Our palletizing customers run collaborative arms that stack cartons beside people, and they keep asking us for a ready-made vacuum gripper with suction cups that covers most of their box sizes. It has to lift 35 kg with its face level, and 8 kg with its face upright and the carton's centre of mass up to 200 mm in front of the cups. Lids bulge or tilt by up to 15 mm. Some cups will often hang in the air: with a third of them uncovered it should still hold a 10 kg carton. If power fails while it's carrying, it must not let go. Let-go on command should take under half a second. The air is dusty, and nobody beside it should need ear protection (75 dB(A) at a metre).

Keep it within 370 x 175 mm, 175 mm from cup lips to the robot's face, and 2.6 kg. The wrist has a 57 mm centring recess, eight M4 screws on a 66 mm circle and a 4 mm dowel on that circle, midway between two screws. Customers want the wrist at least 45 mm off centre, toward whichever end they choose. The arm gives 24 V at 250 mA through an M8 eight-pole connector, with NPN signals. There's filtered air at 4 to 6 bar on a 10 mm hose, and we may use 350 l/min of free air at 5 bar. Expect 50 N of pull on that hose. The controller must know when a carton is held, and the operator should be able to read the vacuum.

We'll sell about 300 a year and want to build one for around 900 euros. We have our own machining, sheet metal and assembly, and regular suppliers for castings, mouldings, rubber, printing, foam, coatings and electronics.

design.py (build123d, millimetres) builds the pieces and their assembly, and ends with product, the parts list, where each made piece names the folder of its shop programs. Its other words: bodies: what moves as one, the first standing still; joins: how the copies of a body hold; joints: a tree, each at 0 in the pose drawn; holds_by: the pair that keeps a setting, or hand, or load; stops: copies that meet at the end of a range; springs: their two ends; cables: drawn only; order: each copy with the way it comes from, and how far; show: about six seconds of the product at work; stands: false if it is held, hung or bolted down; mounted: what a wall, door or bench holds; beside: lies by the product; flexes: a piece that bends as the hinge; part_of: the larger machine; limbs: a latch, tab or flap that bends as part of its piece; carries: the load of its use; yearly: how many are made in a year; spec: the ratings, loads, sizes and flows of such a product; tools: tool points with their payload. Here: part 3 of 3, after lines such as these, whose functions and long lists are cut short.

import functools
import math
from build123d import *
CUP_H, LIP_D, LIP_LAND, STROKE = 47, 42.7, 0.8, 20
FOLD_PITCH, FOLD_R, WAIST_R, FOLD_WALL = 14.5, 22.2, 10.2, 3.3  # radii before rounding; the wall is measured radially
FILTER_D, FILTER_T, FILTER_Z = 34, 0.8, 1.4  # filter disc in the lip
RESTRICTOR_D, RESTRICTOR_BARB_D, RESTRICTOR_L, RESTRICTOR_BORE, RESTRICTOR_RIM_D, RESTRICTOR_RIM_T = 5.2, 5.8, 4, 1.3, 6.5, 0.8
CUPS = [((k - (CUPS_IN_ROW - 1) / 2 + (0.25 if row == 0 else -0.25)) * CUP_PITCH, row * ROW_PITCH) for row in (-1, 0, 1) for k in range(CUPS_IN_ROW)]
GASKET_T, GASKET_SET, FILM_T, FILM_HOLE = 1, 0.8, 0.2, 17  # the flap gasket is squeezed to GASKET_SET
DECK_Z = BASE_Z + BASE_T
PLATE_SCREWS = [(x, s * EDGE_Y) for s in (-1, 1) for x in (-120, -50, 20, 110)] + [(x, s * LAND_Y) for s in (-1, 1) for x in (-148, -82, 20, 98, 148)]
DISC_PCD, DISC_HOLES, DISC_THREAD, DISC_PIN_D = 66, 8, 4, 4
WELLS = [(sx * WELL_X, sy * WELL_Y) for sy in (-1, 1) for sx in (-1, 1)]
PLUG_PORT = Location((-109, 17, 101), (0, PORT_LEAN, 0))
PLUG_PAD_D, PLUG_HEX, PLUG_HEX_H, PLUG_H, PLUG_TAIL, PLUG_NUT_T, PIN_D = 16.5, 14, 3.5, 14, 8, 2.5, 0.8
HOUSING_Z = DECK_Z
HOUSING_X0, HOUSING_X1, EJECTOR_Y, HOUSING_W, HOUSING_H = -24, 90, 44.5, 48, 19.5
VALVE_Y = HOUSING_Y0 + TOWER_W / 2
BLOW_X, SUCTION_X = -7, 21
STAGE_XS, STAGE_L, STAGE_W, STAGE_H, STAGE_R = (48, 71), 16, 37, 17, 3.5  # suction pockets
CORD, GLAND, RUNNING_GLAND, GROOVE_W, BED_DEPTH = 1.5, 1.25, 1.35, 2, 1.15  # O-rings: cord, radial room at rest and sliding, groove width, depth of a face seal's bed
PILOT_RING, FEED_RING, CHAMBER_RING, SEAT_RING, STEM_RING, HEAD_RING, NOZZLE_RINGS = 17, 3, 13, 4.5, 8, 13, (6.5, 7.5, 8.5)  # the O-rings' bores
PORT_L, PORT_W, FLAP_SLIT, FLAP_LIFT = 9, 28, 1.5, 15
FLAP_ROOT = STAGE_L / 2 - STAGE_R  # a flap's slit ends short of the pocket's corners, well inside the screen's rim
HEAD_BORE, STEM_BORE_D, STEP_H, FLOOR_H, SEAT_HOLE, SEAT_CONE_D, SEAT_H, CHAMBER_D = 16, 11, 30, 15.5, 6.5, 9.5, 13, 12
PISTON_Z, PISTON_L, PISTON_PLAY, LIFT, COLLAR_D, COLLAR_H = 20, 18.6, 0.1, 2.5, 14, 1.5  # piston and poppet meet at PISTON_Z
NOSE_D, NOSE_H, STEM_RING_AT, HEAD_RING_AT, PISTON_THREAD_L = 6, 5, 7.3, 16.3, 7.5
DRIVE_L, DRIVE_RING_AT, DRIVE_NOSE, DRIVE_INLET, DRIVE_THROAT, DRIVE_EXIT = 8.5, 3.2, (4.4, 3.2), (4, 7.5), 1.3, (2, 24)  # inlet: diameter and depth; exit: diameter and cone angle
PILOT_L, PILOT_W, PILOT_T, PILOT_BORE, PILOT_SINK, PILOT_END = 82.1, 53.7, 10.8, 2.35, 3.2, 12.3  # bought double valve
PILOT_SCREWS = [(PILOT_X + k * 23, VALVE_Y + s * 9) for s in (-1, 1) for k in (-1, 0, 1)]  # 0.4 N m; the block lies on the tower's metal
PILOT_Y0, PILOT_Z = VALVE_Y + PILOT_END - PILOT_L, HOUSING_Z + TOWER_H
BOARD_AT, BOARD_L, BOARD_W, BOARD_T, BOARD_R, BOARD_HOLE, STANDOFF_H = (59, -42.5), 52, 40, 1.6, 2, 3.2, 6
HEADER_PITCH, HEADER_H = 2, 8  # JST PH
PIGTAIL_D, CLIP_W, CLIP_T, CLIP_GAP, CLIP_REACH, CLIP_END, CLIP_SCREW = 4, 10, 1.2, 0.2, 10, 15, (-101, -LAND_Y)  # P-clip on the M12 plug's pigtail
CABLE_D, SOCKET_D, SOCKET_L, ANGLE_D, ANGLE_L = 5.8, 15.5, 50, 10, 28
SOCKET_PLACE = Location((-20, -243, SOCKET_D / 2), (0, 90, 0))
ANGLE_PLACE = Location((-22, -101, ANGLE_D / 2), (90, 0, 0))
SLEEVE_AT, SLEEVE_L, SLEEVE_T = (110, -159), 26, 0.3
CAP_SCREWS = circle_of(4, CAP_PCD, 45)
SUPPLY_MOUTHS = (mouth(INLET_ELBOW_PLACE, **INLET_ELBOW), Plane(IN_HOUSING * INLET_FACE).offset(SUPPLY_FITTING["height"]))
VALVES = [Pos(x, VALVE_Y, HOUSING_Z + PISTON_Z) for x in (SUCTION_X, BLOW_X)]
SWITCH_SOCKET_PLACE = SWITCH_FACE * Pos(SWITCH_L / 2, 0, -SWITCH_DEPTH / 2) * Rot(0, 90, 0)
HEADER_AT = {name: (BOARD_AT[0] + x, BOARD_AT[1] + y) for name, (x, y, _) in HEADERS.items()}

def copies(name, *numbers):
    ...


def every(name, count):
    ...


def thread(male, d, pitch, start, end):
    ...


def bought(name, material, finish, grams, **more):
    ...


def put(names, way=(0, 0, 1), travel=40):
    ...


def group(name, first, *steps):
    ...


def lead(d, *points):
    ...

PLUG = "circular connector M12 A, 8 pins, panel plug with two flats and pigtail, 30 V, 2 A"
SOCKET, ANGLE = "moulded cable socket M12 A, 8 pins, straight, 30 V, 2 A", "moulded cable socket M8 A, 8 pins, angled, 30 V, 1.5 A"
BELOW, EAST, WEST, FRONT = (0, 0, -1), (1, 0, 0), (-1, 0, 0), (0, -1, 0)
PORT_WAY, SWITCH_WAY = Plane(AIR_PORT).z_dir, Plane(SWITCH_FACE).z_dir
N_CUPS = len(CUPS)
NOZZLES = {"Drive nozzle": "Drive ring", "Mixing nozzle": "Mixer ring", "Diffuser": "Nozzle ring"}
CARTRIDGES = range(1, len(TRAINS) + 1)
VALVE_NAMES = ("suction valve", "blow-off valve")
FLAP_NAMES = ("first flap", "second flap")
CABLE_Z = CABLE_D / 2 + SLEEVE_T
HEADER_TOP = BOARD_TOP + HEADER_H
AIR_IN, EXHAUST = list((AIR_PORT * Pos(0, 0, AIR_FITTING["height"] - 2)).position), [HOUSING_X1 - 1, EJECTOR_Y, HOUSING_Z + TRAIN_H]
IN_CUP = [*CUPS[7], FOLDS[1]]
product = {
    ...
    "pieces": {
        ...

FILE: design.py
        "M12 plug nut": bought(PLUG, "brass", "nickel", 1.2, threads=[thread(False, 12, 1, (0, 0, 0), (0, 0, PLUG_NUT_T))]),
        "Supply connector": bought("JST PH header with plug, 8 poles, 2 A", "PA6", "white plastic", 0.8),
        "Valve connector": bought("JST PH header with plug, 5 poles, 2 A", "PA6", "white plastic", 0.5),
        "Sensor connector": bought("JST PH header with plug, 4 poles, 2 A", "PA6", "white plastic", 0.4),
        "Cable clip": bought("nylon P-clip 4 mm, 10 wide, M4, black", "PA6", "black plastic", 0.5),
        "Standoff": bought("male-female hexagon standoff M3 x 6 + 6, 5.5 across flats, brass", "brass", "nickel", 1.41,
                           threads=[thread(True, 3, 0.5, (0, 0, -0.75), (0, 0, -6)), thread(False, 3, 0.5, (0, 0, STANDOFF_H), (0, 0, 1.5))]),
        "Cable socket": bought(SOCKET, "TPU", "#2b2b2e plastic", 7),
        "Cable socket nut": bought(SOCKET, "brass", "nickel", 7),
        "Cable angle": bought(ANGLE, "TPU", "#2b2b2e plastic", 3),
        "Cable angle nut": bought(ANGLE, "brass", "nickel", 1.4),
        "Marker sleeve": bought("heat-shrink cable marker sleeve 6 x 26", "PVC", "white plastic", 0.2),
        "Well sleeve": bought("flanged compression limiter M4, 6 x 3, flange 8, knurled, brass", "brass", "brass", 0.65),
        "Seat ring": bought(f"O-ring {SEAT_RING} x {CORD}, NBR 90 Shore A", "rubber NBR", "black rubber", 0.04),  # hard and tight, so that the air can't blow it out of its groove as the valve opens
        **{f"{name} ring": {"bought": f"ORING {bore}x{CORD}"} for name, bore in zip(("Drive", "Mixer", "Nozzle", "Stem", "Head", "Pilot", "Feed", "Chamber"),
                                                                                    (*NOZZLE_RINGS, STEM_RING, HEAD_RING, PILOT_RING, FEED_RING, CHAMBER_RING))},
        "Dowel": {"bought": "ISO2338 3x10"}, "Insert": {"bought": "INSERT M3x4"},
        "Plate screw": {"bought": "ISO7380 M4x10"}, "Seat screw": {"bought": "ISO7380 M5x16"}, "Flange screw": {"bought": "ISO4762 M5x16"}, "Shell screw": {"bought": "ISO4762 M4x10", "finish": "zinc steel"},
        "Housing screw": {"bought": "ISO4762 M3x25"}, "Pilot screw": {"bought": "ISO4762 M3x16"}, "Post screw": {"bought": "ISO4762 M5x12"},
        **{f"{name} screw": {"bought": "ISO7380 M3x8"} for name in ("Retainer", "Box", "Bracket")},
        "Board screw": {"bought": "ISO7380 M3x5"}, "Switch screw": {"bought": "ISO7380 M3x6"}, "Clip screw": {"bought": "ISO7380 M4x8"}, "Cap screw": {"bought": "ISO7380 M3x5", "finish": "zinc steel"},
    },
    "bodies": {
        "frame": ["Base-1"],
        "cup lips": every("Filter disc", N_CUPS),
        **{f"{name} piston": [f"{piece}-{k}" for piece in ("Valve piston", "Valve poppet", "Seat ring", "Stem ring", "Head ring")] for k, name in enumerate(VALVE_NAMES, 1)},
    },
    # Poppets and screws in metal are set with medium thread locker, which is not listed; shell and cap screws go in dry, since it cracks PC-ABS
    # The seat rings are NBR 90, all other O-rings NBR 70. They and their bores are greased for life with a PFPE pneumatic grease, which is not listed
    "joins": [
        ["Masking film-1", "Base-1", "glue"], ["Bumper-1", "Rear shell-1", "glue"], ["Bumper-2", "Front shell-1", "glue"],
        *[[f"Rest trim-{k}", f"Carton rest-{k}", "glue"] for k in (1, 2)],
        *[[name, "Base-1", "press"] for name in every("Dowel", 6) + copies("Dowel", 9, 10)], ["Dowel-7", "Flange seat-1", "press"], ["Dowel-8", "Flange seat-2", "press"],
        *[[f"Cup-{k}", "Cup plate-1", "snap"] for k in range(1, N_CUPS + 1)],
        *[[f"Restrictor-{k}", f"Cup-{k}", "press"] for k in range(1, N_CUPS + 1)],
        ["Filter disc-8", "Cup-8", "snap"],
        *[[f"{name}-{k}", f"Mixing nozzle-{k}", "press"] for k in CARTRIDGES for name in ("Drive nozzle", "Diffuser")],
        *[[name, "Pilot valves-1", "press"] for name in every("Pilot orifice", 2)],
        # A cartridge slides in its bore, and only the friction of its squeezed O-rings keeps it from turning
        *[[f"{ring}-{k}", other, "press"] for k in CARTRIDGES for name, ring in NOZZLES.items() for other in (f"{name}-{k}", "Ejector housing-1")],
        *[[f"Well sleeve-{k}", "Rear shell-1" if y > 0 else "Front shell-1", "press"] for k, (_, y) in enumerate(WELLS, 1)],
        *[[f"Insert-{k}", "Rear shell-1" if y > 0 else "Front shell-1", "press"] for k, (_, y) in enumerate(CAP_SCREWS, 1)],  # knurled and melted in
        # The tubes are gripped by the toothed collets of their fittings, and come out when these are pushed
        ["Supply tube-1", "Supply fitting-1", "press"], ["Supply tube-1", "Inlet elbow-1", "press"], ["Sensing tube-1", "Sensing elbow-1", "press"], ["Sensing tube-1", "Sensing elbow-2", "press"],
        ["M12 plug insert-1", "M12 plug-1", "press"], *[[name, "M12 plug insert-1", "press"] for name in every("M12 plug pin", 8)],
        *[[name, "Vacuum switch-1", "glue"] for name in ("Switch keypad-1", *every("Switch lamp", 2))], *[[name, "Switch keypad-1", "glue"] for name in ("Switch display-1", *every("Switch button", 2))],
        *[[f"{name} connector-1", "Board-1", "solder"] for name in ("Supply", "Valve", "Sensor")],  # only the header is soldered; its plug pulls out
    ],
    "joints": [
        {"name": "bellows", "type": "slide", "on": "frame", "moves": "cup lips", "at": [*CUPS[7], 1.5 * FOLD_PITCH], "axis": [0, 0, 1], "range": [0, STROKE], "flexes": "Cup-8", "holds_by": "load"},
        # Pilot air pushes a piston down and opens its valve: the pilot that is open at rest works suction, the one that is shut at rest blow-off.
        *[{"name": name, "type": "slide", "on": "frame", "moves": f"{name} piston", "at": list((place * Pos(0, 0, STEM_RING_AT)).position), "axis": [0, 0, -1], "range": [0, LIFT], "holds_by": "load"}
          for name, place in zip(VALVE_NAMES, VALVES)],
    ],
    "stops": [{"joint": name, "at": at, "between": [f"{piece}-{k}", "Ejector housing-1"]} for k, name in enumerate(VALVE_NAMES, 1) for at, piece in ((0, "Valve poppet"), (LIFT, "Valve piston"))],
    # The flaps are lifted by the air that the ejector draws, and spring shut without it. They bend over their length rather than hinge
    "limbs": [{"name": name, "of": "Flap gasket-1", "at": [x - FLAP_ROOT + 0.5, EJECTOR_Y, DECK_Z + GASKET_T / 2], "axis": [0, -1, 0], "range": [0, FLAP_LIFT],
               "box": [[x - FLAP_ROOT + 0.5, EJECTOR_Y - (STAGE_W - FLAP_SLIT) / 2 + 0.5, -1], [x + (STAGE_L - FLAP_SLIT) / 2 - 0.5, EJECTOR_Y + (STAGE_W - FLAP_SLIT) / 2 - 0.5, 2]]} for name, x in zip(FLAP_NAMES, STAGE_XS)],
    "springs": [
        *[{"copy": f"Cup-{k}", "from": ["cup lips", [x, y, FILTER_Z + FILTER_T]], "to": ["frame", [x, y, CUP_H]]} for k, (x, y) in enumerate(CUPS, 1)],
        *[{"copy": f"Valve spring-{k}", "from": [f"{name} piston", [place.position.X, VALVE_Y, HOUSING_Z + PISTON_Z + NOSE_H]], "to": ["frame", [place.position.X, VALVE_Y, HOUSING_Z + FLOOR_H]]}
          for k, (name, place) in enumerate(zip(VALVE_NAMES, VALVES), 1)],
    ],
    # One rail: 24 V DC, 0.16 A at most, from the robot's wrist by the adapter cable, the M12 plug and J1, behind a 0.3 A fuse and a reverse diode.
    # Suction-off coil, 55 mA: input J1.6, driver Q2, J2.3 and J2.4, a two-core lead.  Blow-off coil, 55 mA: input J1.4, driver Q1, J2.1 and J2.2, a two-core lead.
    # Vacuum switch, 35 mA: supply J3.1 and J3.3, switch lead; its two outputs pass from J3.4 and J3.2 to J1.7 and J1.5.
    # This set is for a wrist with NPN signals both ways: the robot's inputs are fed from its 24 V, and the switch pulls them down.
    # The stop circuit is the robot's. If it cuts this rail, both coils are off and the gripper keeps sucking.
    "cables": [
        lead(PIGTAIL_D, ((PLUG_PORT * Pos(0, 0, -PLUG_TAIL)).position, -PORT_WAY), ((-101.5, 1.5, 65.5), (0.76, -0.41, -0.5)),
             *[((CLIP_SCREW[0] + CLIP_REACH, CLIP_SCREW[1] + s * CLIP_W / 2, DECK_Z + CLIP_T + PIGTAIL_D / 2), FRONT) for s in (1, -1)],
             ((-74, -42, 65), (0.97, -0.15, 0.2)), ((39, -27.5, 92), EAST), ((*HEADER_AT["J1"], HEADER_TOP), BELOW)),
        *[lead(2.5, ((HEADER_AT["J2"][0] + pin * HEADER_PITCH, HEADER_AT["J2"][1], HEADER_TOP), (0, 0, 1)), ((x + 19, y, z), (-0.99, 0, 0.1)),
               ((x, PILOT_Y0, PILOT_Z + PILOT_T / 2), (0, 1, 0))) for pin, x, y, z in ((0.5, SUCTION_X, -53, 103), (-1.5, BLOW_X, -56, 98))],
        lead(3, ((*HEADER_AT["J3"], HEADER_TOP), (0, 0, 1)), ((36, -57.5, 87), WEST), ((SWITCH_SOCKET_PLACE * Pos(0, 0, 26)).position, WEST)),
        lead(CABLE_D, ((SOCKET_PLACE * Pos(0, 0, SOCKET_L)).position, EAST), ((72, -230, 5), (0.87, 0.5, 0)), ((SLEEVE_AT[0], SLEEVE_AT[1] - SLEEVE_L / 2, CABLE_Z), (0, 1, 0)),
             ((SLEEVE_AT[0], SLEEVE_AT[1] + SLEEVE_L / 2, CABLE_Z), (0, 1, 0)), ((62, -100, 4), (-0.97, 0.24, 0)), ((ANGLE_PLACE * Pos(ANGLE_L, 0, 0)).position, WEST)),
    ],
    "order": [
        {"put": ["Base-1"]}, put(every("Dowel", 6)), put(copies("Dowel", 9, 10), BELOW),
        put("Masking film-1", BELOW), put("Chamber gasket-1", BELOW), put("Cup plate-1", BELOW),
        put(every("Carton rest", 2), BELOW), put(every("Plate screw", len(PLATE_SCREWS)), BELOW), put(every("Rest trim", 2), BELOW),
        put(every("Flange seat", 2)), put(every("Seat screw", 8)), put(copies("Dowel", 7, 8)),
        *[group(f"cartridge {k}", f"Mixing nozzle-{k}", put(f"Mixer ring-{k}", EAST), put(f"Drive nozzle-{k}", WEST), put(f"Diffuser-{k}", EAST), put(f"Drive ring-{k}", WEST), put(f"Nozzle ring-{k}", EAST)) for k in CARTRIDGES],
        *[group(f"piston {k}", f"Valve piston-{k}", put(f"Head ring-{k}"), put(f"Stem ring-{k}", BELOW)) for k in (1, 2)],
        *[group(f"poppet {k}", f"Valve poppet-{k}", put(f"Seat ring-{k}")) for k in (1, 2)],
        group("pilots", "Pilot valves-1", put(every("Pilot orifice", 2), BELOW)),
        group("ejector", "Ejector housing-1",
              put([f"@cartridge {k}" for k in CARTRIDGES], EAST, 80), put("Nozzle retainer-1", EAST), put(every("Retainer screw", 4), EAST),
              put("Sealing ring-1", FRONT), put("Gallery plug-1", FRONT), put("Supply fitting-1", WEST),
              put(every("Valve spring", 2)), put(["@piston 1", "@piston 2"]), put(["@poppet 1", "@poppet 2"], BELOW), put(every("Chamber ring", 2), BELOW),
              put([*every("Pilot ring", 2), "Feed ring-1"]), put("@pilots"), put(every("Pilot screw", len(PILOT_SCREWS)))),
        put(every("Standoff", 4)),
        group("board", "Board-1", put([f"{name} connector-1" for name in ("Supply", "Valve", "Sensor")])),
        put("@board"), put(every("Board screw", 4)),
        put(every("Suction screen", 2)), put("Flap gasket-1"), put("@ejector", travel=60), put(every("Housing screw", 5)),
        put("Silencer-1"), put("Silencer box-1", travel=60), put(every("Box screw", 2)),
        group("supply line", "Inlet post-1", put("Inlet elbow-1", -PORT_WAY, 15), put("Supply tube-1", SUPPLY_MOUTHS[0].z_dir)), put("@supply line", WEST, 20), put(every("Post screw", 2)),
        put("Sensing elbow-1"), put("Sensing tube-1", FRONT),
        group("switch", ["Vacuum switch-1", "Switch keypad-1", "Switch display-1", *every("Switch button", 2), *every("Switch lamp", 2)],
              put("Switch bracket-1", -SWITCH_WAY), put(every("Switch screw", 2), -SWITCH_WAY), put("Sensing elbow-2", WEST), put("Switch socket-1", EAST)),
        put("@switch", FRONT, 60), put(every("Bracket screw", 2)),
        put("Flange-1", travel=80), put(every("Flange screw", 4), travel=110),  # both shell halves go on and come off with the flange in place
        group("rear half", "Rear shell-1", put(copies("Insert", 1, 2)), put(copies("Well sleeve", 3, 4), travel=70), put("Bumper-1", (0, 1, 0), 90),
              put(["M12 plug-1", "M12 plug insert-1", *every("M12 plug pin", 8)], PORT_WAY), put("M12 plug nut-1", -PORT_WAY, 15)),
        {"put": ["@rear half"], "path": [[0, 0, 7], [0, 100, 0]]}, {"put": ["Air fitting-1"], "path": [list(PORT_WAY * 15), [0, 60, 0]]},

        put("Cable clip-1"), put("Clip screw-1"),
        group("front half", "Front shell-1", put(copies("Insert", 3, 4)), put(copies("Well sleeve", 1, 2), travel=70), put("Bumper-2", FRONT, 90)),
        put("@front half", FRONT, 90), put(every("Shell screw", 4), travel=70), put("Cap-1"), put(every("Cap screw", 4)),
        *[group(f"cup {k}", f"Cup-{k}", put(f"Restrictor-{k}"), put(f"Filter disc-{k}", BELOW, 10)) for k in range(1, N_CUPS + 1)],
        put([f"@cup {k}" for k in range(1, N_CUPS + 1)], BELOW, 20),
        put(["Cable socket-1", "Cable socket nut-1"]), put(["Cable angle-1", "Cable angle nut-1"]), put("Marker sleeve-1"),
    ],
    "show": [
        {"move": {"suction valve": LIFT, "first flap": FLAP_LIFT, "second flap": FLAP_LIFT}, "seconds": 0.6},
        {"move": {"bellows": STROKE, "second flap": 0}, "seconds": 1.5},
        {"move": {"first flap": 3}, "seconds": 1.2},
        {"move": {"suction valve": 0, "first flap": 0, "blow-off valve": LIFT}, "seconds": 0.6},
        {"move": {"bellows": 0}, "seconds": 1.5},
        {"move": {"blow-off valve": 0}, "seconds": 0.6},
    ],
    "tools": [{"on": "Cup plate-1", "at": [0, 0, 0], "payload_kg": 35}],
    "carries": [{"on": ["Cup plate-1"], "newtons": 350}],
    "spec": {"grams": 2430, "volts": 24, "watts": 4, "mates": [["Flange-1", f"PCD {DISC_PCD}"]],
             "flows": [
                 {"of": "air", "bar": 6, "in": AIR_IN, "out": EXHAUST, "open": {"suction valve": LIFT}, "shut": {"suction valve": 0}, "bore": DRIVE_THROAT},
                 # Blow-off fills channels and cups in some 0.15 s. What is then too much lifts the flaps and leaves by the silencer, so the cups push off with about 30 mbar.
                 {"of": "air", "bar": 6, "in": AIR_IN, "out": IN_CUP, "open": {"blow-off valve": LIFT}, "shut": {"blow-off valve": 0}, "bore": RESTRICTOR_BORE},
                 # Suction lifts the flaps; when it stops, they shut against the air that would run back from the exhaust to the cups.
                 {"of": "air", "bar": 0.7, "in": EXHAUST, "out": IN_CUP, "open": {"first flap": FLAP_LIFT}, "shut": {"first flap": 0}, "bore": RESTRICTOR_BORE}],  # a vacuum: 0.7 bar below the air outside
             "loads": [{"on": "Cup plate-1", "newtons": 80, "way": [1, 0, 0], "at": [0, 0, CUP_H]}, {"in": "Ejector housing-1", "bar": 6},
                       {"on": "Air fitting-1", "newtons": 50, "way": [-1, 0, 0], "at": AIR_IN}]},
}
